We sell robotics equipment from a catalogue to schools, university labs and small workshops.
We want a six-wheel off-road rover chassis that customers fit out with their own computer and sensors.

1. Volume is 2,000 a year. Parts and assembly may cost us 120 euros, without cells and computer.
2. It must go into a 280 x 260 x 130 mm storage tray, aerial included, and weigh no more than 2.5 kg with cells.
3. It carries 4 kg on top, climbs a dry 22 degree ramp with that load, and turns on the spot with it on carpet.
4. Fully loaded on a level floor it runs at 0.25 to 0.5 m/s, whatever the state of charge.
5. It works on dry ground: floors, grass, gravel and dust. Stones and cables 20 mm high must pass under the body. Rain is excluded.
6. It runs for 45 minutes at an average of 30 W, the customer's computer included. It charges from our stock 12.6 V, 2 A charger with a 5.5 x 2.1 mm plug.
7. Customers supply standard 18650 cells and change them with one hand tool. A cell put in backwards must do no harm.
8. Two kinds of computer must fit: one with M2.5 holes at 58 x 49 mm and a 2 x 20 pin header at 2.54 mm pitch, and carrier boards with M2.5 holes at 58 x 86 mm. It supplies the computer with 5 V at 3 A.
9. Our accessories clamp into 6 mm T-slots with M4 or M5 nuts. Together they load the chassis with up to 40 N.
10. It is driven over 2.4 GHz Wi-Fi, and shows its status without a computer attached.
11. One switch cuts off both the drives and the computer.
12. Customers must be able to replace a wheel or a drive with hand tools.

## Design

**What 6 kg on a ramp asks**

I allow 2 kg for the rover, so 6 kg climbs. On 22 degrees that pulls with 6 x 9.81 x sin 22 = 22 N, and 2 N of rolling drag makes 24 N. On wheels of 40 mm radius this is 0.96 N m in all. Turning on the spot matters as much, because the corner tyres scrub sideways. The worst case for an axle is a ridge that puts the whole 6 kg on one pair of wheels, or 29 N on each.

**Three wheels in a row, with no suspension**

Three 80 mm wheels at 86 mm spacing give 252 mm of length and leave 6 mm between tyres. The tray would take wheels of about 89 mm at most with the same gaps.

Rocker arms would keep all six wheels on rough ground, but the drives would have to swing with them. From the back of a 55 mm gearmotor to the outside of its tyre is about 105 mm. Two of these leave 49 mm of the permitted 260 for a body between them, where fixed motors can lie inside a body 120 wide. Arms and pivots also cost money. I fix the wheels rigidly and let soft tyres take up small bumps; on large ones a wheel will lift.

Steered wheels would need servos and linkages. Running the two sides at different speeds turns the rover on the spot with none.

**Four driven wheels**

With the load shared evenly, the corner wheels carry two thirds of 54.6 N, or 36.4 N, so the ramp needs a friction of 24 / 36.4 = 0.66. Six driven wheels would need 0.44. They would also cost two more gearmotors and bridges, and fill the middle of the body, where the cells and boards lie. The cost target decides it: the middle pair idles.

**Torque needed and torque given**

On the ramp the weight shifts back. I estimate that the front wheels then grip with only 0.13 N m each, which leaves (0.96 - 0.26) / 2 = 0.35 for each rear drive. With a fifth more for soft ground I size for 0.42.

In a turn, a corner tyre stands 86 mm along and 87 mm across from the centre, so its friction splits at 45 degrees. At a friction of 1.4 that asks 1.4 x 9.8 N x 0.71 x 0.04 m = 0.39 N m. If the idlers carry nothing it rises to 0.58.

A 12 V, 5 W gearmotor of 75:1 gives 0.45 N m at 0.75 A and 65 rpm. Its bridge limits it to 1.25 A, which covers a peak of 0.75 N m. It idles at 98 rpm, which is 0.41 m/s.

The frame's walls stand 116 mm apart inside, and two motors face each other between them. Each is 55 mm long with its encoder, so about 5 mm remains. This is why the motor has a short can.

**Getting the load to the wheel**

The tyre's middle lies 29 mm outside the motor's face, clear of the wall. A brass coupler bridges this: reamed for the 4 mm D shaft, held by two set screws, and ending in a 12 mm hexagon that drives the rim.

The idle wheels use the same rim, tyre and coupler. Their axle runs in two 684 bearings, in a turned aluminium housing with the motor's screw pattern. With 29.4 N at 29.2 mm from the outer bearing's face, bending is 859 N mm; over a section modulus of 6.14 mm3 that is 140 MPa. On level ground it is a third of this, or 140 MPa again if the collar's sharp corner triples it. Quenched and tempered 42CrMo4 bears about 500 in rotating bending, which leaves room for shocks. The gearmotors' shafts have nearly the same overhang, so their sintered bushes are a weak spot, and their life needs testing.

**An inner frame under a shell**

One folded box would hide the wheel screws behind its own skirts before the wheels were on. I split it into an inner frame, an upturned U that holds wheels and boards; a shell with deck, nose, tail and skirts; and a belly tray. All are 2 mm 5052 aluminium, laser-cut, folded and powder coated. Moulding a body about 240 x 230 mm needs a large tool for only 2,000 a year, while sheet needs none.

The deck lies on the frame. Its wings reach out over the tyres and carry two T-slot rails. With all 40 N pulling up on one rail, bending at the deck screws is 40 x 67.5 = 2,700 N mm on about 73 mm3, or 37 MPa as a mean over the width.

The belly's underside is 25 mm above the floor. The tray reaches under the frame's walls, so a knock from below goes into them.

**Pieces that earn a tool**

At 12,000 a year, rims are moulded in nylon and tyres in natural rubber. The rim has 1 degree of draft, and slides form its bead seats. The tyre's core is loose and lifts out with the cured tyre. A foam ring inside catches the tread once it has sunk by about 1 mm. The 8,000 rail caps are die-cast in zinc. Couplers start as hexagon brass bar, which saves milling the flats, and rails are sawn from standard profile.

**Cells, boards and leads**

The charger's 12.6 V means three cells in series. They lie low between the motors, on a supply board under the controller. Both boards hang from one pattern of standoffs. A foam pad on the tray, 7 mm thick in a 5.2 mm gap, keeps the cells in.

Ribs beside the plus contact would keep a reversed cell off it, but every flat-top cell as well. The holder has none, and the supply board watches the pack's voltage instead. With one cell reversed, the other two give at most 2 x 4.2 = 8.4 V, while a pack in use has 9 V or more. So the board lets the output and the charger through only above 8.7 V. Transistors in pairs, back to back, block a pack that is negative as a whole. Two faults stay open: a hard turn can switch off a nearly empty rover, and a pack below 8.7 V must be charged outside it. Sensing each cell's polarity would mend both, but isn't in the model yet. Once cut off, the output stays off until the button is switched off and on again. Otherwise an empty pack would recover, switch on and drain itself in bursts to below what the charger needs.

The 2 x 20 socket stands 2 mm proud of the deck. With the cover off, a bay in the frame takes the jacks of a computer that lies face down on it.

A metal body shields radio, so the aerial stands on the deck. The tray leaves 46 mm above the deck, which means a stub. A small display lies under a tinted window at the tail.

All leads stay inside, none crosses a turning joint, and none goes to the belly tray.

**Assembly and service**

Motors and idler hubs enter the frame from below, the motor shafts through keyholes. Couplers and wheels follow, then controller, window and cover. The shell goes over the top with four screws. The supply board, cells and belly tray close it from below.

Changing cells takes four belly screws. Changing a wheel takes longer: belly tray, two plugs, the aerial with its nut and four deck screws, then the shell lifts off. That is the price of skirts that cover the axles.

**Check against the brief**

- Cost: not costed; it must be priced against the 120 euros before release. Idle middle wheels, rigid axles, untooled sheet and one wheel design for all six places serve it.
- Tray: met, at 252 x 230 x 114 mm with the aerial.
- Mass: met, at about 2 kg of the permitted 2.5: sheet 0.7, gearmotors and cells 0.5, wheels with couplers 0.5, the rest 0.3.
- Ramp: not shown for torque. A low, centred load takes 0.42 of 0.45 N m, but that rests on my estimate of the front wheels' grip. If the front wheels lift, each rear drive needs 0.96 / 2 = 0.48, which is within the 0.75 peak only. The motors' heat at that torque and grip at a friction of 0.66 are to be tested.
- Turning on carpet: met for torque with the load centred, 0.39 N m with all six wheels sharing it. Without the idlers it is 0.58, above the rated 0.45 but within the 0.75 peak, so for short turns only; how short, a heat test must show.
- Speed: met. A pack at 9 V gives about 0.30 m/s against 2 N of drag, and a full one at most 0.43.
- Obstacles under the body: met at 25 mm unloaded. With 4 kg on, the tyres must squash by less than 5 mm, which is to be tested. What height of step it climbs is to be tested.
- Dry ground: to be tested in gravel. The body has open slots, and the tyres run 2 mm below the deck, so a stone may rub there.
- Running time: to be tested. 30 W for 0.75 h is 22.5 Wh, or 2.0 Ah at 11.1 V, so I ask for cells of 2.6 Ah. They must also give 7 A, for all motors at their limit and a computer of 15 W.
- Charger: met for packs above 8.7 V, by a 5.5 x 2.1 mm jack and a 2.2 A limiter; missed for flatter ones, which must be charged outside the rover. Either the supply board changes as above, or the buyer must agree to this.
- Cells: met for button-top and flat-top cells, with one 2.5 mm key. A reversed cell leaves the pack at 8.4 V or less, below the 8.7 V that the output and the charger need. This cut-off is to be tested with one, two and three cells reversed.
- Computers: both hole patterns, 58 x 49 and 58 x 86 mm, and the header are met. The 5.1 V, 3 A supply is to be tested warm.
- Accessories: strength not shown. The 37 MPa is a mean, against a yield of about 160; the peak at the screw holes, with all 40 N at a rail's end, is to be worked out. Screw heads and end caps block sliding nuts, so customers need nuts that drop in from above. I have yet to ask the buyer whether theirs do.
- Wi-Fi and status: fitted; range is to be tested.
- Switch: met, it cuts the pack's output to drives and computer. There is no separate emergency stop.
- Repair with hand tools: met, though slow.

design.py (build123d, millimetres) builds the pieces and their assembly, and ends with product, the parts list, where each made piece names the folder of its shop programs. Its other words: bodies: what moves as one, the first standing still; joins: how the copies of a body hold; joints: a tree, each at 0 in the pose drawn; couples: gears, screws, belts and cables; rolls: how it runs on the floor; cables: drawn only; order: each copy with the way it comes from, and how far; show: about six seconds of the product at work; along: threaded on before the wire is fixed; carries: the load of its use; yearly: how many are made in a year; spec: the ratings, loads, sizes and flows of such a product; drives: what moves each axis; tools: tool points with their payload; unit: two parts of one bought reducer or screw. Part 1 of 2:

FILE: design.py
"""Six-wheel skid-steer rover chassis, four wheels driven. The nose points to -x, the left side is -y."""
import functools
import math

from build123d import *


# ---- Layout
WHEELBASE = 86  # from axle to axle
AXLE_Z = 40
TRACK_Y = 87  # middle of the tyres
DECK_Z = 84
FLOOR_Z = 25  # ground clearance
HALF_WIDTH = 115  # outside of the skirts
BODY_Y = 60  # outside of the nose and of the frame's walls

# ---- Sheet
T = 2
BEND_R = 2
BEND_OUT = BEND_R + T
SLOPE = 45  # nose, tail, their lips and the belly's flanges
COS = math.cos(math.radians(SLOPE))
SLOPE_SETBACK = BEND_OUT * math.tan(math.radians(SLOPE / 2))
M25_CLEAR, M3_CLEAR, CLINCH_HOLE = 2.9, 3.4, 4.2
SEAM, FOLD_GAP = 0.3, 0.5  # round the flush covers, and between folded sheets

# ---- Shell
DECK_X = 92.5  # where deck and nose meet
NOSE_X = 122  # where nose and lip meet; the tail mirrors the nose
NOSE_Z = DECK_Z - (NOSE_X - DECK_X)
LIP_LENGTH, LIP_Y = 29, BODY_Y - T - FOLD_GAP  # the lip lies between the frame's walls
BELLY_SCREW_DOWN, BELLY_SCREW_Y = 23, 44.5  # down the lip, and across
WING_X, WING_FLARE = 80.5, 3  # deck over the wheels; it widens through the skirt's bend
DECK_CORNER = [(DECK_X - SLOPE_SETBACK, BODY_Y), (75, 77), (75, 91), (WING_X, 97), (WING_X, HALF_WIDTH - BEND_OUT)]
SKIRT_TOP, SKIRT_LOW, SKIRT_X = DECK_Z - BEND_OUT, 34.5, 107
SKIRT_CORNERS = [(-85, 78.3), (-101, 78.3), (-SKIRT_X, 72.5), (-SKIRT_X, 54.5), (-87, SKIRT_LOW), (100.5, SKIRT_LOW), (SKIRT_X, 41), (SKIRT_X, 56.5)]
VENT_TOP, VENT_STEP = 65.2, 4
VENT_FROM, VENT_WAIST, VENT_TO = -77, -48.5, -24.5
VENT_WINDOWS, VENT_WEB = [5.6, 4.8, 3.9, 3.1, 2.5, 2.1], 3.2
STRAP_X, STRAP_YS, STRAP_L, STRAP_W = 38, (53, 76.5), 21, 3
DECK_SCREWS = [(x, y) for x in (-66, 62) for y in (-34, 34)]
CORNER_HOLE_PITCH = 135
CARRIER_HOLES = [(x, y) for x in (-37, 21) for y in (-43, 43)]  # 58 x 86 pattern of a Jetson Nano carrier, tapped M2.5
PANEL_X = 50  # the row of fittings
AERIAL_Y, JACK_Y, BUTTON_Y, BLANK_YS = 31.5, 15.7, 0, (-18, -31.5)
AERIAL_HOLE, JACK_HOLE, BUTTON_HOLE, BLANK_HOLE = 6.5, 8.2, 12.2, 6

# ---- Covers
COVER_CORNERS = [(-70.5, 15), (-67, 18.5), (-67, 25.5), (-61, 31.5), (-30, 31.5), (-30, 40), (31, 40), (31, 29), (35, 25), (35, -25), (28.5, -31.5),
                 (-14.5, -31.5), (-16, -30), (-20.5, -30), (-22, -31.5), (-61, -31.5), (-67, -25.5), (-67, -18.5), (-70.5, -15)]
HOST_X, HOST_Y = 29, 24.5  # Raspberry Pi pattern, 58 x 49, tapped M2.5 in the frame
HOST_HOLES = [(x, y) for x in (-HOST_X, HOST_X) for y in (-HOST_Y, HOST_Y)]
HEADER_PITCH, HEADER_COLUMNS, HEADER_H = 2.54, 20, 16  # Raspberry Pi 40-pin header
HEADER_L, HEADER_W = HEADER_PITCH * HEADER_COLUMNS, 5
CSK_D = 5.6  # ISO 10642 M2.5
WINDOW_X, WINDOW_L, WINDOW_W, WINDOW_SCREW_Y = 75.5, 21, 53, 20
GLASS_L, GLASS_W = 11.5, 30  # 0.91 inch OLED

# ---- Frame
FRAME_Z = DECK_Z - T
FRAME_UNDER = FRAME_Z - T
WALL_IN = BODY_Y - T
WALL_TOP, WALL_LOW = FRAME_Z - BEND_OUT, FLOOR_Z + T + FOLD_GAP
FRAME_X, RELIEF_W = 88, 2  # its top lies under the deck
PROW_X, PROW_LOW, PROW_CHAMFER = 120.5, 36, 5
TOW_HOLE, TOW_D = (113.5, 42.5), 5.5
KEYHOLE_W = 4.6  # lets a motor's shaft in from below; the gearbox covers it
PILOT_HOLE, IDLER_HOLE = 7.3, 7.8
# The bay under the cover takes the jacks of a Raspberry Pi that lies face down on its socket (to x = -55.5, 52 wide, down to z = 72.5),
# and leads to the controller's USB port, card slot and servo socket.
BAY_FROM, BAY_STEP, BAY_TO, BAY_Y, HEADER_PLAY = -65, -33, -12, 28.5, 0.5
PANEL_SLOT_W, BUTTON_ROOM, JACK_ROOM = 12, 20, 16  # room for the panel nuts
STRAP_PORT_Y = STRAP_YS[0] - STRAP_W / 2  # a strap passes from slot to slot close under the deck, through the bend and no lower

# ---- Belly tray
FLANGE_SCREW_Z = NOSE_Z - (BELLY_SCREW_DOWN + T) * COS
TRAY_X = NOSE_X - (BELLY_SCREW_DOWN - T) * COS - (FLANGE_SCREW_Z - FLOOR_Z)  # where floor and flange meet
FLANGE_SCREW_UP = (FLANGE_SCREW_Z - FLOOR_Z) / COS
FLANGE_LENGTH, FLANGE_DIP, FLANGE_EAR_Y, FLANGE_CHAMFER = 21.5, 2, 39, 3
FLANGE_SLOT = 4.6  # under the screws' heads; takes up the error of the folds
FLOOR_X = 91.5  # as far as here the floor reaches under the walls, which stop it in a knock
PAD_L, PAD_W, PAD_T = 25, 60, 7  # foam that keeps the cells in their cradles, squeezed by a quarter

# ---- Rails: European 1020 profile, slot 6
RAIL_Y, RAIL_L, RAIL_W, RAIL_H, RAIL_R = 101.5, 144, 20, 10, 1.2
SLOT_W, SLOT_LIP, SLOT_ROOM, SLOT_FLOOR = 6.2, 1.8, 11, 4
SLOT_STEP_W, SLOT_STEP = 7.2, 0.5
RAIL_CORE_Y, RAIL_CORE_Z, RAIL_CORE_D = 7, 3, 3.3
RAIL_SCREW_XS = (-25, 44)  # their heads stand on the slot's floor; loads are fixed with hammer nuts, which drop in from above
CAP_L, CAP_PLATE, CAP_NOSE_W, CAP_NOSE_H = 8.5, 2.3, 8, 4.5
CAP_SCREW_X, CAP_SEAT, CAP_POCKET_W = 5.3, 2.5, 6
CAP_TONGUE_L, CAP_TONGUE_W, CAP_TONGUE_H = 2, 5.9, 2  # in the rail's slot
CAP_POCKET = [(5.3, 1.6), (8.6, 1.6), (8.6, 7), (5.3, 3.8)]
CAP_DRAFT, CAP_FILLET = 1, 0.3

# ---- Tyre: (radius, distance from its middle)
TYRE_R, TYRE_HALF, TREAD_DEPTH = 40, 21, 1.4
TYRE_WALL = 2.4
CROWN_R, SHOULDER_R = 62, 7.5
BEAD_R, BEAD_IN, BEAD_OUT = 21.5, 14, 16.5
TREAD_REPEATS = 10
# Tread blocks: (across, along) on one side of the middle
BIG_BLOCK = [(5, 0), (10, 5.2), (9.8, 9), (9, 12.5), (4.9, 11.9), (4.9, 3.5)]
BIG_BAR = [(5.5, 5.8), (5.5, 11.5), (4.9, 11.5), (3.3, 8.4)]
SMALL_BLOCK = [(5, 14.3), (7, 16.2), (8.2, 15), (11.3, 18.1), (9.8, 19.3), (8.2, 17.7), (6.4, 19.4), (7.6, 20.7), (5, 22.3), (2, 17.2)]
SMALL_BAR = [(4.4, 19.2), (5, 21.6), (2.3, 21.3)]
NOTCHED_LUG = [(10.6, 12.7), (12.3, 9.4), (23, 9.4), (23, 16), (16.8, 16), (16.8, 12.6), (14, 12.6), (14, 16), (12.3, 16)]
ROUND_LUG = [(11.8, 4.7), (11.8, 0.2), (13.2, -2), (16, -3.3), (23, -3.3), (23, 4), (15, 3.8)]
LUG_POCKET = [(16.6, -1.7), (19.2, -1.7), (19.2, 2.2), (16.6, 2.2)]
FOAM_R, FOAM_BORE_R, FOAM_HALF = 35, 20.8, 12  # stretched over the rim

# ---- Rim
RIM_R, RIM_HALF, RIM_BORE_R = 25.5, 18.5, 19.3
RIB_R, RIB_W = 23, 1.5  # keeps the bead in its seat
SPOKES, SPOKE_W, SPOKE_RIB, SPOKE_WEB = 5, 8.6, 1.4, 2.6
SPOKE_ROOT, SPOKE_END = 1, 11  # the spoke's back at the hub and at the barrel
NOTCH_R, NOTCH_W, NOTCH_DEPTH = 20.4, 10.6, 1.2
STUD_R, STUD_D, STUD_RING, STUD_DEPTH = 22.7, 2.6, 3.6, 0.3  # imitation bolt heads
HUB_R, HUB_FROM, HUB_SEAT, HUB_TO = 8.6, -5, 1, 4
HEX_AF, HEX_PLAY, WHEEL_HOLE = 12, 0.15, 4.4  # 12 mm model-car wheel hexagon
RIM_DRAFT, RIM_FILLET = 1, 0.5

# ---- Drive; z runs outward from the inside of the wall
SHAFT_D, SHAFT_FLAT, SHAFT_OUT, FLAT_FROM = 3.97, 1.5, 19, 8  # long 4 mm D shaft
FACE_D, FACE_SCREW_X, PILOT_D = 25, 8.5, 7  # face of a 25 mm gearmotor
GEARBOX_L, CAN_L, CAN_D, ROTOR_SHAFT = 21, 28, 24.4, 2  # short can, since two units face each other within 116
GEAR_RATIO = 75
ENCODER_Z = -(GEARBOX_L + CAN_L)
ENCODER_MOUTH = 17
COUPLER_Z, NECK_D, NECK_L, COUPLER_BORE = 7.5, 11.5, 8.5, 4
COUPLER_L = TRACK_Y + HUB_SEAT - WALL_IN - COUPLER_Z
SET_SCREW_D, SET_SCREW_L, SET_SCREW_Z = 3, 5, 4.5  # two, opposite; the one on the flat is tightened first
BORE_DEPTH, WHEEL_THREAD_L = SHAFT_OUT - COUPLER_Z, 9  # the shaft stops at the end of the reamed bore
BEARING_BORE, BEARING_D, BEARING_W = 4, 9, 4  # 684
IDLER_L, IDLER_TAIL_D, IDLER_FLANGE, IDLER_SEAT = 18, 12.5, 6, 16
COLLAR_D, END_FLOAT = 5.4, 0.2
LEAD_IN = 0.3

# ---- Boards
PCB = 1.6
BOARD_W, CONTROLLER_L, SUPPLY_L = 76, 66, 100
# Both boards hang from the frame on one pattern of standoffs, upside down: their parts, the cells and the plugs face the belly
BOARD_HOLES = [(x, y) for x in (-29, 29) for y in (-34, 34)]
PRESS_STANDOFF_L, DISPLAY_STANDOFF_L = 12, 6  # from the frame's top
STANDOFF_L, STANDOFF_STUD, STANDOFF_AF = 15, 6, 5.5  # between the boards
CONTROLLER_Z = FRAME_Z - PRESS_STANDOFF_L  # its back
SUPPLY_Z = CONTROLLER_Z - PCB - STANDOFF_L
DISPLAY_Z = FRAME_Z - DISPLAY_STANDOFF_L
RADIO_AT = (0, 11)
BOARD_HOLE, PIN_HOLE = 3.2, 1
CELL_D, CELL_L, CELL_PITCH, CRADLE_D = 18.4, 65, 20, 18.7  # IEC 18650, which may be 18.6 across
CELL_YS = (-CELL_PITCH, 0, CELL_PITCH)
HOLDER_L, HOLDER_W, HOLDER_FLOOR, HOLDER_END = 77, 60, 1.2, 2
CELL_Z = HOLDER_FLOOR + CELL_D / 2
CONTACT_X, CONTACT_T, CONTACT_HOLE = HOLDER_L / 2 - HOLDER_END - 0.15, 0.3, 2
# JST series: pitch, width beyond the end pins, thickness, from the pins to the mouth and to the back, how deep the plug goes in, pin and its hole
PH = dict(pitch=2, extra=3.9, thick=4.8, mouth=6.25, back=1.35, deep=5, pin=0.55, hole=PIN_HOLE)
XH = dict(pitch=2.5, extra=4.9, thick=6, mouth=9.2, back=2.3, deep=5, pin=0.55, hole=PIN_HOLE)
VH = dict(pitch=3.96, extra=3.9, thick=8.5, mouth=13.4, back=2, deep=9, pin=1.14, hole=1.7)
TOP_ENTRY_H, PLUG_OUT, PLUG_GRIP, SOCKET_WALL = 7, 2.5, 0.06, 0.7
# Sockets: x, y of the middle of the pins, and the way that the mouth faces
MOTOR_PORTS = [(end * (CONTROLLER_L / 2 - PH["mouth"]), side * 21.5, 90 - 90 * end) for end in (-1, 1) for side in (-1, 1)]
POWER_PORT, DISPLAY_PORT = (-12, VH["mouth"] - BOARD_W / 2, 270), (17, PH["mouth"] - BOARD_W / 2, 270)
OUTPUT_PORT, CHARGE_PORT, BUTTON_PORT = (-45.5, VH["mouth"] - BOARD_W / 2, 270), (45, 30, 0), (45, -30, 0)

UP = (Align.CENTER, Align.CENTER, Align.MIN)
DOWN = (Align.CENTER, Align.CENTER, Align.MAX)


# ======== Sketches that pieces and their blanks share
def folded(*corners):
    """Section of a bent strip, through the corners of its outside; the metal lies to their right."""
    with BuildSketch() as section:
        with BuildLine():
            FilletPolyline(*corners, radius=BEND_OUT)
            offset(amount=T, side=Side.RIGHT)
        make_face()
    return section.sketch


def outline(corners, radius=0, rounded=None):
    """A polygon whose corners, or those named, are rounded."""
    area = sum(a[0] * b[1] - a[1] * b[0] for a, b in zip(corners, [*corners[1:], corners[0]]))
    with BuildSketch() as shape:
        Polygon(*corners[::1 if area > 0 else -1], align=None)
        if radius:
            fillet([v for v in shape.vertices() if any(math.dist(c, (v.X, v.Y)) < 1e-6 for c in rounded or corners)], radius)
    return shape.sketch


def both_sides(half):
    """Corners on the +x side, and their mirror images."""
    return [*half, *((-x, y) for x, y in reversed(half))]


def cover_outline(gap=0):
    with BuildSketch() as shape:
        add(outline(COVER_CORNERS, 1))
        if gap:
            offset(amount=gap)
    return shape.sketch


def window_outline(gap=0):
    with BuildSketch() as shape:
        RectangleRounded(WINDOW_L + 2 * gap, WINDOW_W + 2 * gap, 2 + gap)
    return shape.sketch


def holes_at(places, d):
    with Locations(*places):
        Circle(d / 2, mode=Mode.SUBTRACT)


RAIL_SCREWS = [(x, side * RAIL_Y) for side in (-1, 1) for x in RAIL_SCREW_XS]
CAP_SCREWS = [(end * (RAIL_L / 2 + CAP_SCREW_X), side * RAIL_Y) for side in (-1, 1) for end in (-1, 1)]
WINDOW_SCREWS = [(WINDOW_X, side * WINDOW_SCREW_Y) for side in (-1, 1)]


def deck_plan():
    """The flat of the deck, between its four bends."""
    with BuildSketch() as plan:
        add(outline(both_sides([*((x, -y) for x, y in reversed(DECK_CORNER)), *DECK_CORNER])))
        add(cover_outline(SEAM), mode=Mode.SUBTRACT)
        with Locations((WINDOW_X, 0)):
            add(window_outline(SEAM), mode=Mode.SUBTRACT)
        for y in STRAP_YS:
            with GridLocations(2 * STRAP_X, 2 * y, 2, 2):
                RectangleRounded(STRAP_L, STRAP_W, 1, mode=Mode.SUBTRACT)
        with GridLocations(CORNER_HOLE_PITCH, CORNER_HOLE_PITCH, 2, 2):
            Circle(M3_CLEAR / 2, mode=Mode.SUBTRACT)
        holes_at(DECK_SCREWS, M3_CLEAR)
        holes_at(RAIL_SCREWS, CLINCH_HOLE)
        holes_at([(PANEL_X, AERIAL_Y)], AERIAL_HOLE)
        holes_at([(PANEL_X, JACK_Y)], JACK_HOLE)
        holes_at([(PANEL_X, BUTTON_Y)], BUTTON_HOLE)
        holes_at([(PANEL_X, y) for y in BLANK_YS], BLANK_HOLE)
    return plan.sketch


def skirt_plan():
    """A skirt below its bend, in x and z, with the stepped slot and its six windows."""
    mid, low = VENT_TOP - VENT_STEP, VENT_TOP - 2 * VENT_STEP
    top = WING_X + WING_FLARE
    with BuildSketch() as plan:
        add(outline([(top, SKIRT_TOP), (-top, SKIRT_TOP), *SKIRT_CORNERS], 2, SKIRT_CORNERS))
        add(outline([(VENT_FROM, VENT_TOP), (VENT_FROM + 2 * VENT_STEP, low), (VENT_WAIST, low), (VENT_WAIST + VENT_STEP, mid),
                     (VENT_TO + VENT_STEP, mid), (VENT_TO, VENT_TOP)], 0.3), mode=Mode.SUBTRACT)
        x = VENT_TO + VENT_WEB
        for width in VENT_WINDOWS:
            add(outline([(x, VENT_TOP), (x + VENT_STEP, mid), (x + VENT_STEP + width, mid), (x + width, VENT_TOP)], 0.2), mode=Mode.SUBTRACT)
            x += width + VENT_WEB
    return plan.sketch


def frame_plan():
    """The flat of the frame's top, between its two bends."""
    edge = BODY_Y - BEND_OUT
    end, near, far = HEADER_L / 2 + HEADER_PLAY, HOST_Y - HEADER_W / 2 - HEADER_PLAY, HOST_Y + HEADER_W / 2 + HEADER_PLAY
    bay = [(BAY_FROM, BAY_Y), (BAY_STEP, BAY_Y), (BAY_STEP, near)]
    header = [(-end, near), (-end, far), (end, far), (end, near)]
    with BuildSketch() as plan:
        Rectangle(2 * FRAME_X, 2 * edge)
        add(outline([*bay, *header, (BAY_TO, near), (BAY_TO, -near), *((x, -y) for x, y in reversed(bay))], 1), mode=Mode.SUBTRACT)
        with Locations((WINDOW_X, 0)):
            RectangleRounded(GLASS_L + 1.5, GLASS_W + 1.5, 1, mode=Mode.SUBTRACT)
        with Locations((PANEL_X, 0)):
            SlotCenterToCenter(2 * AERIAL_Y, PANEL_SLOT_W, rotation=90, mode=Mode.SUBTRACT)
        holes_at([(PANEL_X, BUTTON_Y)], BUTTON_ROOM)
        holes_at([(PANEL_X, JACK_Y)], JACK_ROOM)
        holes_at(DECK_SCREWS + BOARD_HOLES + WINDOW_SCREWS, CLINCH_HOLE)
        holes_at(CARRIER_HOLES, M3_CLEAR)
    return plan.sketch


def wall_plan():
    """A side wall of the frame below its bend, in x and z. Its ends follow the nose and the belly."""
    under_nose = DECK_X + DECK_Z - (T + FOLD_GAP) / COS  # x + z along the slope
    ear = FRAME_Z - FOLD_GAP
    prow = [(PROW_X, under_nose - PROW_X), (PROW_X, PROW_LOW + PROW_CHAMFER), (PROW_X - PROW_CHAMFER, PROW_LOW), (TRAY_X + PROW_LOW - FLOOR_Z, PROW_LOW)]
    half = [(FRAME_X, WALL_TOP), (FRAME_X + RELIEF_W, WALL_TOP), (FRAME_X + RELIEF_W, ear), (under_nose - ear, ear), *prow, (TRAY_X + WALL_LOW - FLOOR_Z, WALL_LOW)]
    with BuildSketch() as plan:
        add(outline(both_sides(half), 1.5, both_sides(prow)))
        holes_at(both_sides([(FRAME_X + RELIEF_W / 2, WALL_TOP)]), RELIEF_W)
        holes_at(both_sides([TOW_HOLE]), TOW_D)
        holes_at(both_sides([(WHEELBASE, AXLE_Z)]), PILOT_HOLE)
        for x in (-WHEELBASE, WHEELBASE):
            mouth = [(KEYHOLE_W / 2, AXLE_Z), (KEYHOLE_W / 2, WALL_LOW + 1), (KEYHOLE_W / 2 + 1, WALL_LOW)]
            add(Pos(x, 0) * outline(both_sides(mouth)), mode=Mode.SUBTRACT)
        holes_at([(0, AXLE_Z)], IDLER_HOLE)
        holes_at([(axle * WHEELBASE + way * FACE_SCREW_X, AXLE_Z) for axle in (-1, 0, 1) for way in (-1, 1)], M3_CLEAR)
    return plan.sketch


def flange_plan():
    """A flange of the belly tray above its bend: across, and up from the floor's corner."""
    top = [(LIP_Y, FLANGE_LENGTH - FLANGE_CHAMFER), (LIP_Y - FLANGE_CHAMFER, FLANGE_LENGTH), (FLANGE_EAR_Y, FLANGE_LENGTH), (FLANGE_EAR_Y - FLANGE_DIP, FLANGE_LENGTH - FLANGE_DIP)]
    with BuildSketch() as plan:
        add(outline(both_sides([(LIP_Y, SLOPE_SETBACK), *top]), 1.5, both_sides(top)))
        with Locations(*both_sides([(BELLY_SCREW_Y, FLANGE_SCREW_UP)])):
            SlotOverall(FLANGE_SLOT, M3_CLEAR, rotation=90, mode=Mode.SUBTRACT)
    return plan.sketch


def floor_plan():
    with BuildSketch() as plan:
        Rectangle(2 * (TRAY_X - SLOPE_SETBACK), 2 * LIP_Y)
        RectangleRounded(2 * FLOOR_X, 2 * BODY_Y, 1)
    return plan.sketch


def rail_section():
    """Across and up from the rail's underside."""
    slot = [(SLOT_STEP_W / 2, RAIL_H), (SLOT_STEP_W / 2, RAIL_H - SLOT_STEP), (SLOT_W / 2, RAIL_H - SLOT_STEP), (SLOT_W / 2, RAIL_H - SLOT_LIP),
            (SLOT_ROOM / 2, RAIL_H - SLOT_LIP), (SLOT_ROOM / 2, SLOT_FLOOR + 2.4), (SLOT_W / 2, SLOT_FLOOR)]
    with BuildSketch() as section:
        RectangleRounded(RAIL_W, RAIL_H, RAIL_R, align=(Align.CENTER, Align.MIN))
        add(outline(both_sides(slot), 0.4, both_sides(slot[3:6])), mode=Mode.SUBTRACT)
        holes_at(both_sides([(RAIL_CORE_Y, RAIL_CORE_Z)]), RAIL_CORE_D)
    return section.sketch


def turned(*corners):
    """Revolves a profile of (radius, z) about z, within the part that is being built."""
    return revolve(Plane.XZ * outline(corners), Axis.Z)


# Outer faces at the tail; x across, y along the slope, z out of the sheet
TAIL_FACE = Plane((NOSE_X, 0, NOSE_Z), x_dir=(0, 1, 0), z_dir=(COS, 0, COS))
LIP_FACE = Plane((NOSE_X, 0, NOSE_Z), x_dir=(0, -1, 0), z_dir=(COS, 0, -COS))
FLANGE_FACE = Plane((TRAY_X, 0, FLOOR_Z), x_dir=(0, 1, 0), z_dir=(COS, 0, -COS))


# ======== Body
def skirt_flare(end):
    """What the laser takes from the end of a skirt's bend."""
    cuts = []
    for k in range(5):
        turn = math.radians(22.5 * k)
        out = Vector(0, math.cos(turn), math.sin(turn))
        start = Vector(end * (WING_X + WING_FLARE * (1 - k / 4)), HALF_WIDTH - BEND_OUT, SKIRT_TOP)
        far = Vector(end * DECK_X, start.Y, start.Z)
        cuts.append(Wire.make_polygon([start + out, start + out * (BEND_OUT + 1), far + out * (BEND_OUT + 1), far + out]))
    return Solid.make_loft(cuts)


def make_shell():
    with BuildPart() as tail:
        lip_end = (NOSE_X - LIP_LENGTH * COS, NOSE_Z - LIP_LENGTH * COS)
        extrude(Plane.XZ * folded((DECK_X - 4, DECK_Z), (DECK_X, DECK_Z), (NOSE_X, NOSE_Z), lip_end), BODY_Y, both=True)
        for side in (-1, 1):
            waist = [(LIP_Y, -1), (BODY_Y + 1, -1), (BODY_Y + 1, BEND_OUT + BODY_Y + 1 - LIP_Y), (LIP_Y, BEND_OUT)]
            extrude(TAIL_FACE.offset(1) * outline([(side * x, y) for x, y in waist]), -LIP_LENGTH - 2, mode=Mode.SUBTRACT)
        with Locations(LIP_FACE), Locations(*both_sides([(BELLY_SCREW_Y, BELLY_SCREW_DOWN)])):
            Hole(CLINCH_HOLE / 2, T + 1)
    with BuildPart() as skirt:
        with BuildSketch(Plane.YZ):
            with Locations((HALF_WIDTH - BEND_OUT, SKIRT_TOP)):
                Circle(BEND_OUT)
                Circle(BEND_R, mode=Mode.SUBTRACT)
                Rectangle(BEND_OUT, BEND_OUT, align=Align.MIN, mode=Mode.INTERSECT)
        extrude(amount=WING_X + WING_FLARE + 1, both=True)
        add([skirt_flare(-1), skirt_flare(1)], mode=Mode.SUBTRACT)
        extrude(Plane.XZ.offset(-HALF_WIDTH) * skirt_plan(), T, dir=(0, -1, 0))
    with BuildPart() as shell:
        extrude(Plane.XY.offset(DECK_Z - T) * deck_plan(), T, dir=(0, 0, 1))
        add(tail.part)
        mirror(tail.part, Plane.YZ)
        add(skirt.part)
        mirror(skirt.part, Plane.XZ)
        with Locations(*[(x, y, DECK_Z) for x, y in CAP_SCREWS]):
            Hole(3 / 2, T)  # tapped M3
        with Locations(*[(x, y, DECK_Z) for x, y in CARRIER_HOLES]):
            Hole(2.5 / 2, T)  # tapped M2.5
    return shell.part


def make_frame():
    with BuildPart() as wall:
        extrude(Plane.YZ * folded((WALL_IN - 3, FRAME_Z), (BODY_Y, FRAME_Z), (BODY_Y, WALL_TOP - 1)), FRAME_X, both=True)
        extrude(Plane.XZ.offset(-BODY_Y) * wall_plan(), T, dir=(0, -1, 0))
    with BuildPart() as frame:
        extrude(Plane.XY.offset(FRAME_UNDER) * frame_plan(), T, dir=(0, 0, 1))
        add(wall.part)
        mirror(wall.part, Plane.XZ)
        with Locations((0, 0, WALL_TOP)), GridLocations(2 * STRAP_X, STRAP_PORT_Y + BODY_Y + 1, 2, 2):
            Box(STRAP_L, BODY_Y + 1 - STRAP_PORT_Y, 2 * BEND_OUT, align=UP, mode=Mode.SUBTRACT)
        with Locations(*[(x, y, FRAME_Z) for x, y in HOST_HOLES]):
            Hole(2.5 / 2, T)  # tapped M2.5
    return frame.part


def make_belly_tray():
    rise = (SLOPE_SETBACK + 1) * COS
    with BuildPart() as flange:
        extrude(Plane.XZ * folded((TRAY_X + rise, FLOOR_Z + rise), (TRAY_X, FLOOR_Z), (FLOOR_X, FLOOR_Z)), LIP_Y, both=True)
        extrude(FLANGE_FACE * flange_plan(), T, dir=-FLANGE_FACE.z_dir)
    with BuildPart() as tray:
        extrude(Plane.XY.offset(FLOOR_Z) * floor_plan(), T, dir=(0, 0, 1))
        add(flange.part)
        mirror(flange.part, Plane.YZ)
    return tray.part


def make_cell_pad():
    with BuildPart() as pad:
        Box(PAD_L, PAD_W, PAD_T, align=UP)
    return pad.part


def cover_plan():
    with BuildSketch() as plan:
        add(cover_outline())
        with Locations((0, HOST_Y)):
            Rectangle(HEADER_L + 2 * SEAM, HEADER_W + 2 * SEAM, mode=Mode.SUBTRACT)
    return plan.sketch


def make_cover():
    with BuildPart() as cover:
        extrude(cover_plan(), T, dir=(0, 0, 1))
        with Locations(*[(x, y, T) for x, y in HOST_HOLES]):
            CounterSinkHole(M25_CLEAR / 2, CSK_D / 2, counter_sink_angle=90)
    return cover.part


def make_display_window():
    with BuildPart() as window:
        extrude(window_outline(), T)
        with Locations((0, -WINDOW_SCREW_Y, T), (0, WINDOW_SCREW_Y, T)):
            CounterSinkHole(M25_CLEAR / 2, CSK_D / 2, counter_sink_angle=90)
    return window.part


def make_rail():
    with BuildPart() as rail:
        extrude(Plane.YZ * rail_section(), RAIL_L / 2, both=True)
        with Locations(*[(x, 0, SLOT_FLOOR) for x in RAIL_SCREW_XS]):
            Hole(M3_CLEAR / 2, SLOT_FLOOR)
    return rail.part


def cap_pockets(reach):
    """The two side pockets of a rail cap, from its back plate out to reach."""
    with BuildPart() as pockets:
        for side in (-1, 1):
            floor = outline([(side * y, z) for y, z in CAP_POCKET])
            wide = offset(floor, (reach - CAP_L / 2) * math.tan(math.radians(3)), kind=Kind.INTERSECTION)
            narrow = offset(floor, (CAP_PLATE - CAP_L / 2) * math.tan(math.radians(3)), kind=Kind.INTERSECTION)
            loft([Plane.YZ.offset(CAP_PLATE) * narrow, Plane.YZ.offset(reach) * wide], ruled=True)
        fillet(pockets.edges().filter_by(lambda edge: edge.center().X < reach - 1), CAP_FILLET)
    return pockets.part


def make_rail_cap():
    """x runs outward from the rail's end, z up from the deck."""
    with BuildPart() as seat:
        with BuildSketch(Plane.XY.offset(CAP_SEAT)):
            with Locations((CAP_PLATE, 0)):
                RectangleRounded(CAP_L, CAP_POCKET_W, 1.5, align=(Align.MIN, Align.CENTER))
        extrude(amount=RAIL_H, taper=-3)
        fillet(seat.edges().group_by(Axis.Z)[0], CAP_FILLET)
    with BuildPart() as cap:
        plan = [(RAIL_W / 2, -1), (RAIL_W / 2, CAP_PLATE + 0.2), (CAP_NOSE_W / 2, CAP_L)]
        foot = outline([(x, y) for y, x in both_sides(plan)])
        extrude(Plane.XY.offset(RAIL_R) * foot, RAIL_H - RAIL_R, taper=CAP_DRAFT)
        fillet(cap.edges().group_by(Axis.Z)[-1].filter_by(Axis.X), RAIL_R)
        extrude(foot, RAIL_R)
        with BuildSketch(Plane.YZ):  # the lower corners follow the rail's
            RectangleRounded(RAIL_W, 2 * RAIL_H, RAIL_R, align=(Align.CENTER, Align.MIN))
        extrude(amount=2 * CAP_L, both=True, mode=Mode.INTERSECT)
        split(bisect_by=Plane.YZ)
        fall = Vector(CAP_L - CAP_PLATE, 0, CAP_NOSE_H - RAIL_H)
        split(bisect_by=Plane((CAP_PLATE, 0, RAIL_H), z_dir=fall.cross(Vector(0, 1, 0))), keep=Keep.BOTTOM)
        add([seat.part, cap_pockets(CAP_L + 1)], mode=Mode.SUBTRACT)
        with Locations((0, 0, RAIL_H)):
            Box(CAP_TONGUE_L, CAP_TONGUE_W, CAP_TONGUE_H, align=(Align.MAX, Align.CENTER, Align.MAX))
        with Locations((CAP_SCREW_X, 0, 0)):
            Cone(M3_CLEAR / 2 + 0.1, M3_CLEAR / 2, CAP_SEAT, align=UP, mode=Mode.SUBTRACT)
    return cap.part


# ======== Wheel: z runs outward from the middle of the tyre
BETWEEN_BLOCKS = Rot(0, 0, -1.5) * Plane.XZ.location


def carcass_arcs(inset):
    """Crown and shoulder of the tyre's section, so far inside the bare carcass. Gives the ends of the shoulders."""
    crown, shoulder = CROWN_R - inset, SHOULDER_R - inset
    crown_centre, w = TYRE_R - TREAD_DEPTH - CROWN_R, TYRE_HALF - SHOULDER_R
    lean = math.degrees(math.asin(w / (CROWN_R - SHOULDER_R)))
    r = crown_centre + (CROWN_R - SHOULDER_R) * math.cos(math.radians(lean))
    CenterArc((crown_centre, 0), crown, -lean, 2 * lean)
    for side in (-1, 1):
        CenterArc((r, side * w), shoulder, side * lean, side * (90 - lean))
    return r, w + shoulder


def tyre_section(inset, corners):
    """The carcass's outside (inset 0) or inside, closed through the corners at the bead."""
    with BuildSketch() as section:
        with BuildLine():
            r, w = carcass_arcs(inset)
            for side in (-1, 1):
                TangentArc((r, side * w), (corners[0][0], side * corners[0][1]), tangent=(-1, 0))
            Polyline(*corners, *((x, -y) for x, y in reversed(corners)))
        make_face()
    return section.sketch


def tyre_room(to_r):
    """Section of the hollow in the tyre, carried inward to that radius."""
    neck = RIM_R + TYRE_WALL
    return tyre_section(TYRE_WALL, [(neck, RIM_HALF - 0.3), (neck, BEAD_IN + 1), (neck - 1, BEAD_IN), (to_r, BEAD_IN)])


def tread_band(height):
    """The length of ring out of which the blocks of that height are cut."""
    crown = CROWN_R + height
    top, edge = TYRE_R - TREAD_DEPTH + height, 16.5
    with BuildSketch() as section:
        with BuildLine():
            r = top - crown + math.sqrt(crown ** 2 - edge ** 2)
            RadiusArc((r, -edge), (r, edge), -crown)
            for side in (-1, 1):
                TangentArc((r, side * edge), (33.6, side * (TYRE_HALF - 0.3)), tangent=(-edge, side * (r - top + crown)))
            Polyline((33.6, TYRE_HALF - 0.3), (32, TYRE_HALF - 0.8), (32, 0.8 - TYRE_HALF), (33.6, 0.3 - TYRE_HALF))
        make_face()
    return revolve(Rot(0, 0, -20) * (Plane.XZ * section.sketch), Axis.Z, 70, mode=Mode.PRIVATE)


def tread_block(band, corners, about, pocket=None):
    """A block of the tread, square to the tyre at the distance along it that about gives."""
    face = Rot(0, 0, math.degrees(about / TYRE_R)) * Plane.YZ.offset(30).location
    with BuildPart() as block:
        extrude(face * outline([(along - about, across) for across, along in corners]), 12)
        if pocket:
            extrude(face * outline([(along - about, across) for across, along in pocket]), 12, mode=Mode.SUBTRACT)
        add(band, mode=Mode.INTERSECT)
    return block.part


@functools.cache
def tyre_skin():
    """The tyre as a solid, before it is hollowed."""
    full, low = tread_band(TREAD_DEPTH), tread_band(TREAD_DEPTH / 2)
    blocks = [tread_block(full, both_sides(BIG_BLOCK), 6), tread_block(low, both_sides(BIG_BAR), 6),
              tread_block(full, both_sides(SMALL_BLOCK), 18), tread_block(low, both_sides(SMALL_BAR), 18)]
    for side in (-1, 1):
        flip = lambda corners: [(side * across, along) for across, along in corners]
        blocks += [tread_block(full, flip(NOTCHED_LUG), 12.7), tread_block(full, flip(ROUND_LUG), 0.3, flip(LUG_POCKET))]
    with BuildPart() as skin:
        revolve(BETWEEN_BLOCKS * tyre_section(0, [(RIM_R + 0.1, RIM_HALF), (RIM_R + 0.1, BEAD_OUT), (BEAD_R, BEAD_OUT)]), Axis.Z)
        add([block.rotate(Axis.Z, 360 / TREAD_REPEATS * k, transform=True) for k in range(TREAD_REPEATS) for block in blocks])
    return skin.part


def make_tyre():
    with BuildPart() as tyre:
        add(tyre_skin())
        revolve(BETWEEN_BLOCKS * tyre_room(BEAD_R - 1), Axis.Z, mode=Mode.SUBTRACT)
    return tyre.part


def make_tyre_insert():
    with BuildPart() as insert:
        Cylinder(FOAM_R, 2 * FOAM_HALF)
        Hole(FOAM_BORE_R)
    return insert.part


BARREL_R = RIM_BORE_R - 0.15  # narrowest, where the spokes meet it


def spoke_back(r):
    """Height of the spokes' backs at that radius."""
    return SPOKE_ROOT + (SPOKE_END - SPOKE_ROOT) * (r - HUB_R) / (BARREL_R - HUB_R)


def spoke_band(lift, top):
    """The dished ring from so far above the spokes' backs up to the corners in top."""
    back = [(r, spoke_back(r) + lift) for r in (HUB_R - 0.6, BARREL_R + 1.6)]
    return revolve(Plane.YZ * outline([*back, *top]), Axis.Z, mode=Mode.PRIVATE)


def make_rim():
    lean = math.tan(math.radians(RIM_DRAFT))
    with BuildPart() as spoke:  # a dished channel, whose two ribs end in a notch of the ring
        with BuildSketch(Plane.YZ):
            Trapezoid(SPOKE_W + 0.3, RIM_HALF + 1, 90 - RIM_DRAFT, align=(Align.CENTER, Align.MIN))
        extrude(amount=RIM_R)
        add(spoke_band(0, [(BARREL_R + 1.6, RIM_HALF - 0.3), (BARREL_R - 1.6, RIM_HALF - 0.3), (HUB_R - 0.6, HUB_TO - 1)]), mode=Mode.INTERSECT)
    with BuildPart() as channel:
        with BuildSketch(Plane.YZ):
            Trapezoid(SPOKE_W - 2 * SPOKE_RIB - 0.6, RIM_HALF + 1, 90 + RIM_DRAFT, align=(Align.CENTER, Align.MIN))
        extrude(amount=RIM_R)
        add(spoke_band(SPOKE_WEB, [(BARREL_R + 1.6, RIM_HALF + 2), (HUB_R - 0.6, RIM_HALF + 2)]), mode=Mode.INTERSECT)
    with BuildPart() as rim:
        seat = [(RIM_R, RIM_HALF), (RIM_R, BEAD_OUT + 0.08), (BEAD_R, BEAD_OUT), (BEAD_R, BEAD_IN), (RIB_R, BEAD_IN - 0.05), (RIB_R, BEAD_IN - RIB_W), (BEAD_R, BEAD_IN - RIB_W - 0.05)]
        seats = [*seat, *((r, -z) for r, z in reversed(seat))]
        barrel = [(BARREL_R, SPOKE_END + 0.5), (RIM_BORE_R, RIM_HALF), *seats, (BARREL_R + lean * (SPOKE_END + RIM_HALF), -RIM_HALF)]
        revolve(Plane.XZ * outline(barrel, RIM_FILLET, [corner for corner in seats if corner[0] == BEAD_R]), Axis.Z)
        with PolarLocations(0, SPOKES), Locations((0, 0, RIM_HALF)):
            Box(NOTCH_R - 0.5, NOTCH_W, NOTCH_DEPTH, align=(Align.MIN, Align.CENTER, Align.MAX), mode=Mode.SUBTRACT)
        add([(spoke.part - channel.part).rotate(Axis.Z, 360 / SPOKES * k, transform=True) for k in range(SPOKES)])
        turned((0, HUB_FROM), (HUB_R - 0.15, HUB_FROM), (HUB_R, SPOKE_ROOT + 0.5), (HUB_R - 0.1, HUB_TO), (0, HUB_TO))
        with BuildSketch(Plane.XY.offset(HUB_SEAT)):
            RegularPolygon((HEX_AF + HEX_PLAY) / 2, 6, major_radius=False)
        extrude(amount=HUB_FROM - HUB_SEAT, taper=-0.6, mode=Mode.SUBTRACT)
        with Locations((0, 0, HUB_SEAT)):
            Cone(WHEEL_HOLE / 2 + 0.05, WHEEL_HOLE / 2, HUB_TO - HUB_SEAT, align=UP, mode=Mode.SUBTRACT)
        with BuildSketch(Plane.XY.offset(RIM_HALF)):
            with PolarLocations(STUD_R, 2 * SPOKES, 90 / SPOKES):
                Circle(STUD_RING / 2)
                Circle(STUD_D / 2, mode=Mode.SUBTRACT)
        extrude(amount=-STUD_DEPTH, mode=Mode.SUBTRACT)
    return rim.part


def make_coupler():
    """z runs outward from its inner end. Reamed for the shaft, tapped M4 beyond it and M3 across it."""
    with BuildPart() as coupler:
        with BuildSketch():
            RegularPolygon(HEX_AF / 2, 6, major_radius=False)
        extrude(amount=COUPLER_L)
        bore, flat = COUPLER_BORE / 2, HEX_AF / 2
        neck, corner = NECK_D / 2, flat + 1
        blank = [(bore + LEAD_IN, 0), (neck - LEAD_IN, 0), (neck, LEAD_IN), (neck, NECK_L), (corner, NECK_L + corner - neck), (corner, COUPLER_L - corner + neck),
                 (neck, COUPLER_L), (bore + LEAD_IN, COUPLER_L), (bore, COUPLER_L - LEAD_IN), (bore, LEAD_IN)]
        revolve(Plane.XZ * outline(blank), Axis.Z, mode=Mode.INTERSECT)
        with Locations(Location((0, 0, SET_SCREW_Z), (-90, 0, 0))):
            Cylinder(SET_SCREW_D / 2, HEX_AF, mode=Mode.SUBTRACT)
    return coupler.part


def shaft_flat():
    with Locations((0, SHAFT_FLAT, FLAT_FROM)):
        Box(SHAFT_D, SHAFT_D, SHAFT_OUT, align=(Align.CENTER, Align.MIN, Align.MIN), mode=Mode.SUBTRACT)


# ======== Idler hub
def make_idler_housing():
    """Has the motor's face. The bearings are shut in between its shoulder and the frame's wall."""
    seat, tail, rim = BEARING_D / 2, IDLER_TAIL_D / 2, FACE_D / 2
    with BuildPart() as housing:
        turned((seat + LEAD_IN, 0), (rim - LEAD_IN, 0), (rim, -LEAD_IN), (rim, LEAD_IN - IDLER_FLANGE), (rim - LEAD_IN, -IDLER_FLANGE), (tail, -IDLER_FLANGE),
               (tail, LEAD_IN - IDLER_L), (tail - LEAD_IN, -IDLER_L), (IDLER_HOLE / 2, -IDLER_L), (IDLER_HOLE / 2, -IDLER_SEAT), (seat, -IDLER_SEAT), (seat, -LEAD_IN))
        with GridLocations(2 * FACE_SCREW_X, 0, 2, 1):
            Hole(3 / 2, IDLER_FLANGE)  # tapped M3
    return housing.part


COLLAR_FROM, COLLAR_TO = BEARING_W - IDLER_SEAT, -BEARING_W - END_FLOAT


def make_idler_axle():
    """One diameter, which slips through the bearings' bores; retaining compound keeps their rings from creeping."""
    shaft, collar = SHAFT_D / 2, COLLAR_D / 2
    with BuildPart() as axle:
        turned((0, -IDLER_SEAT), (shaft - LEAD_IN, -IDLER_SEAT), (shaft, LEAD_IN - IDLER_SEAT), (shaft, COLLAR_FROM), (collar, COLLAR_FROM), (collar, COLLAR_TO),
               (shaft, COLLAR_TO), (shaft, SHAFT_OUT - LEAD_IN), (shaft - LEAD_IN, SHAFT_OUT), (0, SHAFT_OUT))
        shaft_flat()
    return axle.part


def ring(bore, outside, height):
    with BuildPart() as part:
        Cylinder(outside / 2, height, align=UP)
        Hole(bore / 2)
    return part.part


def make_bearing_inner_ring():
    return ring(BEARING_BORE, 5.6, BEARING_W)


def make_bearing_outer_ring():
    with BuildPart() as outer:
        turned((2.85, 0.3), (3.8, 0.3), (3.8, 0), (BEARING_D / 2, 0), (BEARING_D / 2, BEARING_W), (3.8, BEARING_W), (3.8, BEARING_W - 0.3), (2.85, BEARING_W - 0.3))
    return outer.part


# ======== Plugs and sockets: JST PH, XH and VH
def socket_width(series, ways):
    return series["pitch"] * (ways - 1) + series["extra"]


def socket_shell(series, ways, mouth, depth):
    """A socket's housing with its keyway, open toward z of the place mouth."""
    with Locations(mouth):
        Box(socket_width(series, ways), series["thick"], depth, align=DOWN)
        Box(socket_width(series, ways) - 2 * SOCKET_WALL, series["thick"] - 2 * SOCKET_WALL, series["deep"], align=DOWN, mode=Mode.SUBTRACT)
        Box(2, series["thick"], series["deep"] - 1, align=(Align.CENTER, Align.MAX, Align.MAX), mode=Mode.SUBTRACT)

def side_mouth(series):
    return Location((0, series["mouth"], series["thick"] / 2), (-90, 0, 0))


TOP_MOUTH = Location((0, 0, TOP_ENTRY_H))


def board_socket(series, ways, side_entry):
    """Stands on z = 0 with its pins along x; a side entry faces +y."""
    with BuildPart() as socket:
        if side_entry:
            socket_shell(series, ways, side_mouth(series), series["mouth"] + series["back"])
        else:
            socket_shell(series, ways, TOP_MOUTH, TOP_ENTRY_H)
        with GridLocations(series["pitch"], 0, ways, 1):
            Box(series["pin"], series["pin"], 3.2, align=DOWN)
    return socket.part


def plug(series, ways):
    """Its origin is in the socket's mouth; the lead leaves along +z."""
    width, thick = socket_width(series, ways), series["thick"] - 2 * SOCKET_WALL + PLUG_GRIP
    with BuildPart() as housing:
        Box(width - 2 * SOCKET_WALL, thick, series["deep"], align=DOWN)
        Box(width, thick, PLUG_OUT, align=UP)
        Box(1.8, series["thick"] / 2, series["deep"] - 1.2, align=(Align.CENTER, Align.MAX, Align.MAX))
    return housing.part


def make_motor_socket():
    return board_socket(PH, 6, True)


def make_motor_plug():
    return plug(PH, 6)


def make_display_socket():
    return board_socket(PH, 4, True)


def make_display_plug():
    return plug(PH, 4)


def make_power_inlet():
    return board_socket(VH, 2, True)


def make_power_outlet():
    return board_socket(VH, 2, True)


def make_power_plug():
    return plug(VH, 2)


def make_panel_lead_socket():
    return board_socket(XH, 2, False)


def make_panel_lead_plug():
    return plug(XH, 2)


# ======== Gearmotor, bought as one unit and drawn without its gear teeth
def make_gearbox():
    with BuildPart() as box:
        turned((2.02, T), (PILOT_D / 2 - LEAD_IN, T), (PILOT_D / 2, T - LEAD_IN), (PILOT_D / 2, 0), (FACE_D / 2 - LEAD_IN, 0), (FACE_D / 2, -LEAD_IN),
               (FACE_D / 2, -GEARBOX_L), (1.2, -GEARBOX_L), (1.2, 2 - GEARBOX_L), (11.5, 2 - GEARBOX_L), (11.5, -5), (2.02, -5))
        with GridLocations(2 * FACE_SCREW_X, 0, 2, 1):
            Hole(3 / 2, 6)
    return box.part


def make_output_shaft():
    """With the blank of its last gear."""
    end = SHAFT_D / 2
    with BuildPart() as shaft:
        turned((0, -14.7), (1.5, -14.7), (1.5, -8.1), (6.5, -8.1), (6.5, -5.1), (end, -5.1), (end, SHAFT_OUT - LEAD_IN), (end - LEAD_IN, SHAFT_OUT), (0, SHAFT_OUT))
        shaft_flat()
    return shaft.part


def make_motor_can():
    """Can, magnets and brush cap."""
    front, bush = -GEARBOX_L, ROTOR_SHAFT / 2 + 0.02
    with BuildPart() as can:
        turned((bush, front), (CAN_D / 2 - 0.6, front), (CAN_D / 2, front - 0.6), (CAN_D / 2, ENCODER_Z), (bush, ENCODER_Z), (bush, ENCODER_Z + 2),
               (11.4, ENCODER_Z + 2), (11.4, ENCODER_Z + 7), (8.4, ENCODER_Z + 7), (8.4, front - 2), (bush, front - 2))
    return can.part


MAGNET_Z, MAGNET_L = ENCODER_Z - PCB - 4, 3


def make_motor_rotor():
    """Pinion, armature, commutator and shaft."""
    front, shaft = -GEARBOX_L, ROTOR_SHAFT / 2
    with BuildPart() as rotor:
        turned((0, front + 6), (2.2, front + 6), (2.2, front + 2.5), (shaft, front + 2.5), (shaft, front - 2.1), (2, front - 2.1), (2, front - 4), (8, front - 4),
               (8, ENCODER_Z + 8), (2.5, ENCODER_Z + 8), (2.5, ENCODER_Z + 2.1), (shaft, ENCODER_Z + 2.1), (shaft, MAGNET_Z), (0, MAGNET_Z))
    return rotor.part


def make_encoder_magnet():
    return ring(ROTOR_SHAFT, 12, MAGNET_L)


ENCODER_PORT = Location(Plane((ENCODER_MOUTH, 0, ENCODER_Z - PCB - PH["thick"] / 2), x_dir=(0, 1, 0), z_dir=(1, 0, 0)))


def make_encoder_board():
    """With two Hall sensors and the six-way socket."""
    with BuildPart() as board:
        with BuildSketch(Plane.XY.offset(ENCODER_Z)):
            Circle(11)
            Rectangle(ENCODER_MOUTH, 15, align=(Align.MIN, Align.CENTER))
            Circle(2, mode=Mode.SUBTRACT)
        extrude(amount=-PCB)
        with Locations((0, 0, ENCODER_Z - PCB)), PolarLocations(7.6, 2, 135, 180):
            Box(1.5, 4, 4, align=DOWN)
        socket_shell(PH, 6, ENCODER_PORT, PH["mouth"] + PH["back"])
    return board.part


# ======== Boards and what stands on them
def pin_places(series, ways, x, y, turn):
    along = Vector(1, 0).rotate(Axis.Z, turn) * series["pitch"]
    return [(x + along.X * (k - (ways - 1) / 2), y + along.Y * (k - (ways - 1) / 2)) for k in range(ways)]


CONTROLLER_PORTS = [*((PH, 6, port) for port in MOTOR_PORTS), (VH, 2, POWER_PORT), (PH, 4, DISPLAY_PORT)]
SUPPLY_PORTS = [(VH, 2, OUTPUT_PORT), (XH, 2, CHARGE_PORT), (XH, 2, BUTTON_PORT)]


def board_plan(length, ports):
    """A board hangs upside down, so its y is the rover's -y."""
    with BuildSketch() as plan:
        RectangleRounded(length, BOARD_W, 3)
        holes_at(BOARD_HOLES, BOARD_HOLE)
        for series, ways, (x, y, facing) in ports:
            holes_at(pin_places(series, ways, x, -y, facing + 90), series["hole"])
    return plan.sketch


def make_controller_board():
    with BuildPart() as board:
        extrude(board_plan(CONTROLLER_L, CONTROLLER_PORTS), PCB)
        with Locations((0, -HOST_Y, PCB)), GridLocations(HEADER_PITCH, HEADER_PITCH, HEADER_COLUMNS, 2):
            Hole(PIN_HOLE / 2)
    return board.part


def make_supply_board():
    with BuildPart() as board:
        extrude(board_plan(SUPPLY_L, SUPPLY_PORTS), PCB)
        with Locations(*[(end * CONTACT_X, y, PCB) for end in (-1, 1) for y in CELL_YS]):
            Hole(CONTACT_HOLE / 2)
    return board.part


def make_host_socket():
    with BuildPart() as socket:
        Box(HEADER_L, HEADER_W, HEADER_H, align=UP)
        with GridLocations(HEADER_PITCH, HEADER_PITCH, HEADER_COLUMNS, 2):
            Box(0.6, 0.4, 3, align=DOWN)
            with Locations((0, 0, HEADER_H)):
                Box(1, 1, 6.5, align=DOWN, mode=Mode.SUBTRACT)
    return socket.part


COAX_AT = (-5.5, -6.5)  # the U.FL socket on the radio module


def make_radio_module():
    """ESP32-WROOM-32U."""
    with BuildPart() as module:
        Box(18, 19.2, 0.8, align=UP)
        with BuildSketch(Plane.XY.offset(0.8)):
            Rectangle(15.6, 17.4)
            with Locations(COAX_AT):
                Rectangle(5.4, 5.4, mode=Mode.SUBTRACT)
                Circle(1)
        extrude(amount=2.4)
    return module.part


def make_cell_holder():
    """The cradles reach past the cells' middles and clip them in."""
    height = CELL_Z + 3.5
    with BuildPart() as holder:
        Box(HOLDER_L, HOLDER_W, height + 4, align=UP)
        with Locations((0, 0, height)):
            Box(HOLDER_L - 2 * HOLDER_END, HOLDER_W, 4, align=UP, mode=Mode.SUBTRACT)
        with Locations((0, 0, CELL_Z - 3)):
            Box(36, HOLDER_W, height, align=UP, mode=Mode.SUBTRACT)
        with Locations(*[(0, y, HOLDER_FLOOR + CRADLE_D / 2) for y in CELL_YS]):
            Cylinder(CRADLE_D / 2, HOLDER_L - 2 * HOLDER_END, rotation=(0, 90, 0), mode=Mode.SUBTRACT)
            with GridLocations(2 * CONTACT_X, 0, 2, 1):
                Box(CONTACT_T, 6, 2 * height, mode=Mode.SUBTRACT)
    return holder.part


def make_cell_contact():
    """A leaf at the +x end of a cradle, drawn 0.2 into the cell that it presses on."""
    with BuildPart() as contact:
        with BuildSketch(Plane.XZ):
            with BuildLine():
                back = CONTACT_X + CONTACT_T / 2
                FilletPolyline((back, 0), (back, CELL_Z + 8), (CELL_L / 2 - 0.3, CELL_Z), (CELL_L / 2 + 1.2, CELL_Z - 3.5), radius=0.9)
                offset(amount=CONTACT_T, side=Side.LEFT)
            make_face()
        extrude(amount=3, both=True)
        with Locations((CONTACT_X, 0, 0)):
            Box(CONTACT_T, 1.7, 3.2, align=DOWN)
    return contact.part


def make_cell():
    with BuildPart() as cell:
        turned((0, 0), (8.8, 0), (CELL_D / 2, 0.5), (CELL_D / 2, CELL_L - 1.7), (8.8, CELL_L - 1.2), (3.3, CELL_L - 1.2), (3.3, CELL_L), (0, CELL_L))
    return cell.part


DISPLAY_MOUTH = Location((0, -8, -PCB - TOP_ENTRY_H), (180, 0, 0))


def make_display():
    """Its board lies under z = 0, its glass above."""
    with BuildPart() as display:
        with BuildSketch():
            RectangleRounded(18, 2 * WINDOW_SCREW_Y + 7, 2)
        extrude(amount=-PCB)
        with GridLocations(0, 2 * WINDOW_SCREW_Y, 1, 2):
            Hole(M25_CLEAR / 2)
        Box(GLASS_L, GLASS_W, 1.6, align=UP)
        socket_shell(PH, 4, DISPLAY_MOUTH, TOP_ENTRY_H)
    return display.part


# ======== Deck fittings: z = 0 is the deck's top
SMA_D, SMA_WASHER, SMA_NUT = 6.35, 0.6, 2  # SMA, 1/4-36 UNS
AERIAL_FROM, AERIAL_TO, AERIAL_SEAM = 3.2, 30.3, 27.8
SMA_TAIL, JACK_TAGS, BUTTON_TABS, BUTTON_TRAVEL = 9, 14, 23, 1.5  # under the deck


def hexagon(across, bore, height, z=0):
    with BuildPart() as part:
        with BuildSketch(Plane.XY.offset(z)):
            RegularPolygon(across / 2, 6, major_radius=False)
            Circle(bore / 2, mode=Mode.SUBTRACT)
        extrude(amount=height)
    return part.part


def make_aerial_socket():
    with BuildPart() as socket:
        turned((0, -SMA_TAIL), (1.2, -SMA_TAIL), (1.2, -6), (SMA_D / 2, -5), (SMA_D / 2, 9), (2.3, 9), (2.3, 7), (0, 7))
        add(hexagon(8, SMA_D - 1, 2, -T - 2))
    return socket.part


def make_aerial_washer():
    return ring(AERIAL_HOLE, 10, SMA_WASHER)


def make_aerial_nut():
    return hexagon(8, SMA_D, SMA_NUT)


def make_aerial():
    with BuildPart() as aerial:
        turned((SMA_D / 2, AERIAL_FROM), (4.85, AERIAL_FROM), (4.85, AERIAL_FROM + 4), (3.6, AERIAL_TO), (0, AERIAL_TO), (0, 9), (SMA_D / 2, 9))
        fillet(aerial.edges().filter_by(GeomType.CIRCLE).sort_by(Axis.Z)[-1], 1.6)
        revolve(Plane.XZ * outline([(3.55, AERIAL_SEAM), (4, AERIAL_SEAM - 0.3), (4, AERIAL_SEAM + 0.3)]), Axis.Z, mode=Mode.SUBTRACT)  # seam of its cap
    return aerial.part


def make_charge_jack():
    """For a 5.5 x 2.1 barrel plug."""
    with BuildPart() as jack:
        turned((0, -10), (3.3, -10), (3.3, -8), (4, -8), (4, 0), (5.25, 0), (5.25, 2.8), (4.9, 3.2), (3.2, 3.2), (2.9, 2.8), (2.9, -6), (1, -6), (1, 1.4), (0.5, 2), (0, 2))
        with Locations((0, 0, -10)), GridLocations(2.4, 0, 2, 1):
            Box(0.4, 2, JACK_TAGS - 10, align=DOWN)
    return jack.part


def make_jack_nut():
    return hexagon(10, 8, 2)


def make_button_body():
    with BuildPart() as body:
        turned((0, -18), (5, -18), (5, -12), (6, -12), (6, 0), (7, 0), (7, 0.4), (5.4, 1.5), (4.85, 1.5), (4.85, -3), (0, -3))
        with Locations((0, 0, -18)), GridLocations(2.4, 0, 2, 1):
            Box(0.5, 2, BUTTON_TABS - 18, align=DOWN)
    return body.part


def make_button():
    with BuildPart() as button:
        turned((0, BUTTON_TRAVEL - 3), (4.8, BUTTON_TRAVEL - 3), (4.8, 1.6), (4.6, 1.8), (0, 1.8))
    return button.part


def make_button_nut():
    return hexagon(14, 12, 3)


def make_blanking_plug():
    shank = BLANK_HOLE / 2
    with BuildPart() as blank:
        with BuildSketch(Plane.XZ):
            with BuildLine():
                Polyline((0, 1.9), (0, 0), (shank - 0.9, 0), (shank - 0.9, -5), (shank - 0.4, -5), (shank + 0.3, -T - 0.4), (shank - 0.05, -T), (shank - 0.05, 0), (4.1, 0), (4.1, 0.2))
                TangentArc((0, 1.9), (4.1, 0.2), tangent=(1, 0))
            make_face()
        revolve(axis=Axis.Z)
        with PolarLocations(0, 2, 0, 180):
            Box(2 * BLANK_HOLE, 1, 5, align=DOWN, mode=Mode.SUBTRACT)
    return blank.part


# ======== Standard fasteners
def screw(d, length, head, key, depth):
    """head: the corners of the head, from the shank to the top."""
    with BuildPart() as part:
        turned((0, -length), (0.39 * d, -length), (d / 2, 0.11 * d - length), *head, (0, head[-1][1]))
        with BuildSketch(Plane.XY.offset(head[-1][1])):
            RegularPolygon(key / 2, 6, major_radius=False)
        extrude(amount=-depth, mode=Mode.SUBTRACT)
    return part.part


def cap_screw(length):
    return screw(3, length, [(1.5, 0), (2.75, 0), (2.75, 2.7), (2.5, 3)], 2.5, 1.65)


def flush_screw(length):
    return screw(2.5, length, [(1.25, -1.55), (CSK_D / 2, 0)], 1.5, 1.1)


def button_screw(d, length, key):
    return screw(d, length, [(d / 2, 0), (0.95 * d, 0), (0.95 * d, 0.08 * d), (0.86 * d, 0.22 * d), (0.66 * d, 0.42 * d), (0.42 * d, 0.55 * d)], key, 0.33 * d)


def make_body_screw():
    return cap_screw(6)


def make_rail_screw():
    return cap_screw(8)


def make_flush_screw():
    return flush_screw(5)


def make_face_screw():
    return button_screw(3, 6, 2)


def make_wheel_screw():
    return button_screw(4, 10, 2.5)


def make_display_screw():
    return button_screw(2.5, 4, 1.5)


def make_set_screw():
    return screw(SET_SCREW_D, SET_SCREW_L, [(SET_SCREW_D / 2, 0)], 1.5, 1.2)


def make_wheel_washer():
    return ring(4.3, 9, 0.8)


def make_press_nut():
    with BuildPart() as nut:
        turned((1.5, -0.9), (CLINCH_HOLE / 2, -0.9), (CLINCH_HOLE / 2, 0), (3.15, 0), (3.15, 1.5), (1.5, 1.5))
    return nut.part


def make_press_standoff():
    return ring(3, CLINCH_HOLE, PRESS_STANDOFF_L)


def make_display_standoff():
    return ring(2.5, CLINCH_HOLE, DISPLAY_STANDOFF_L)
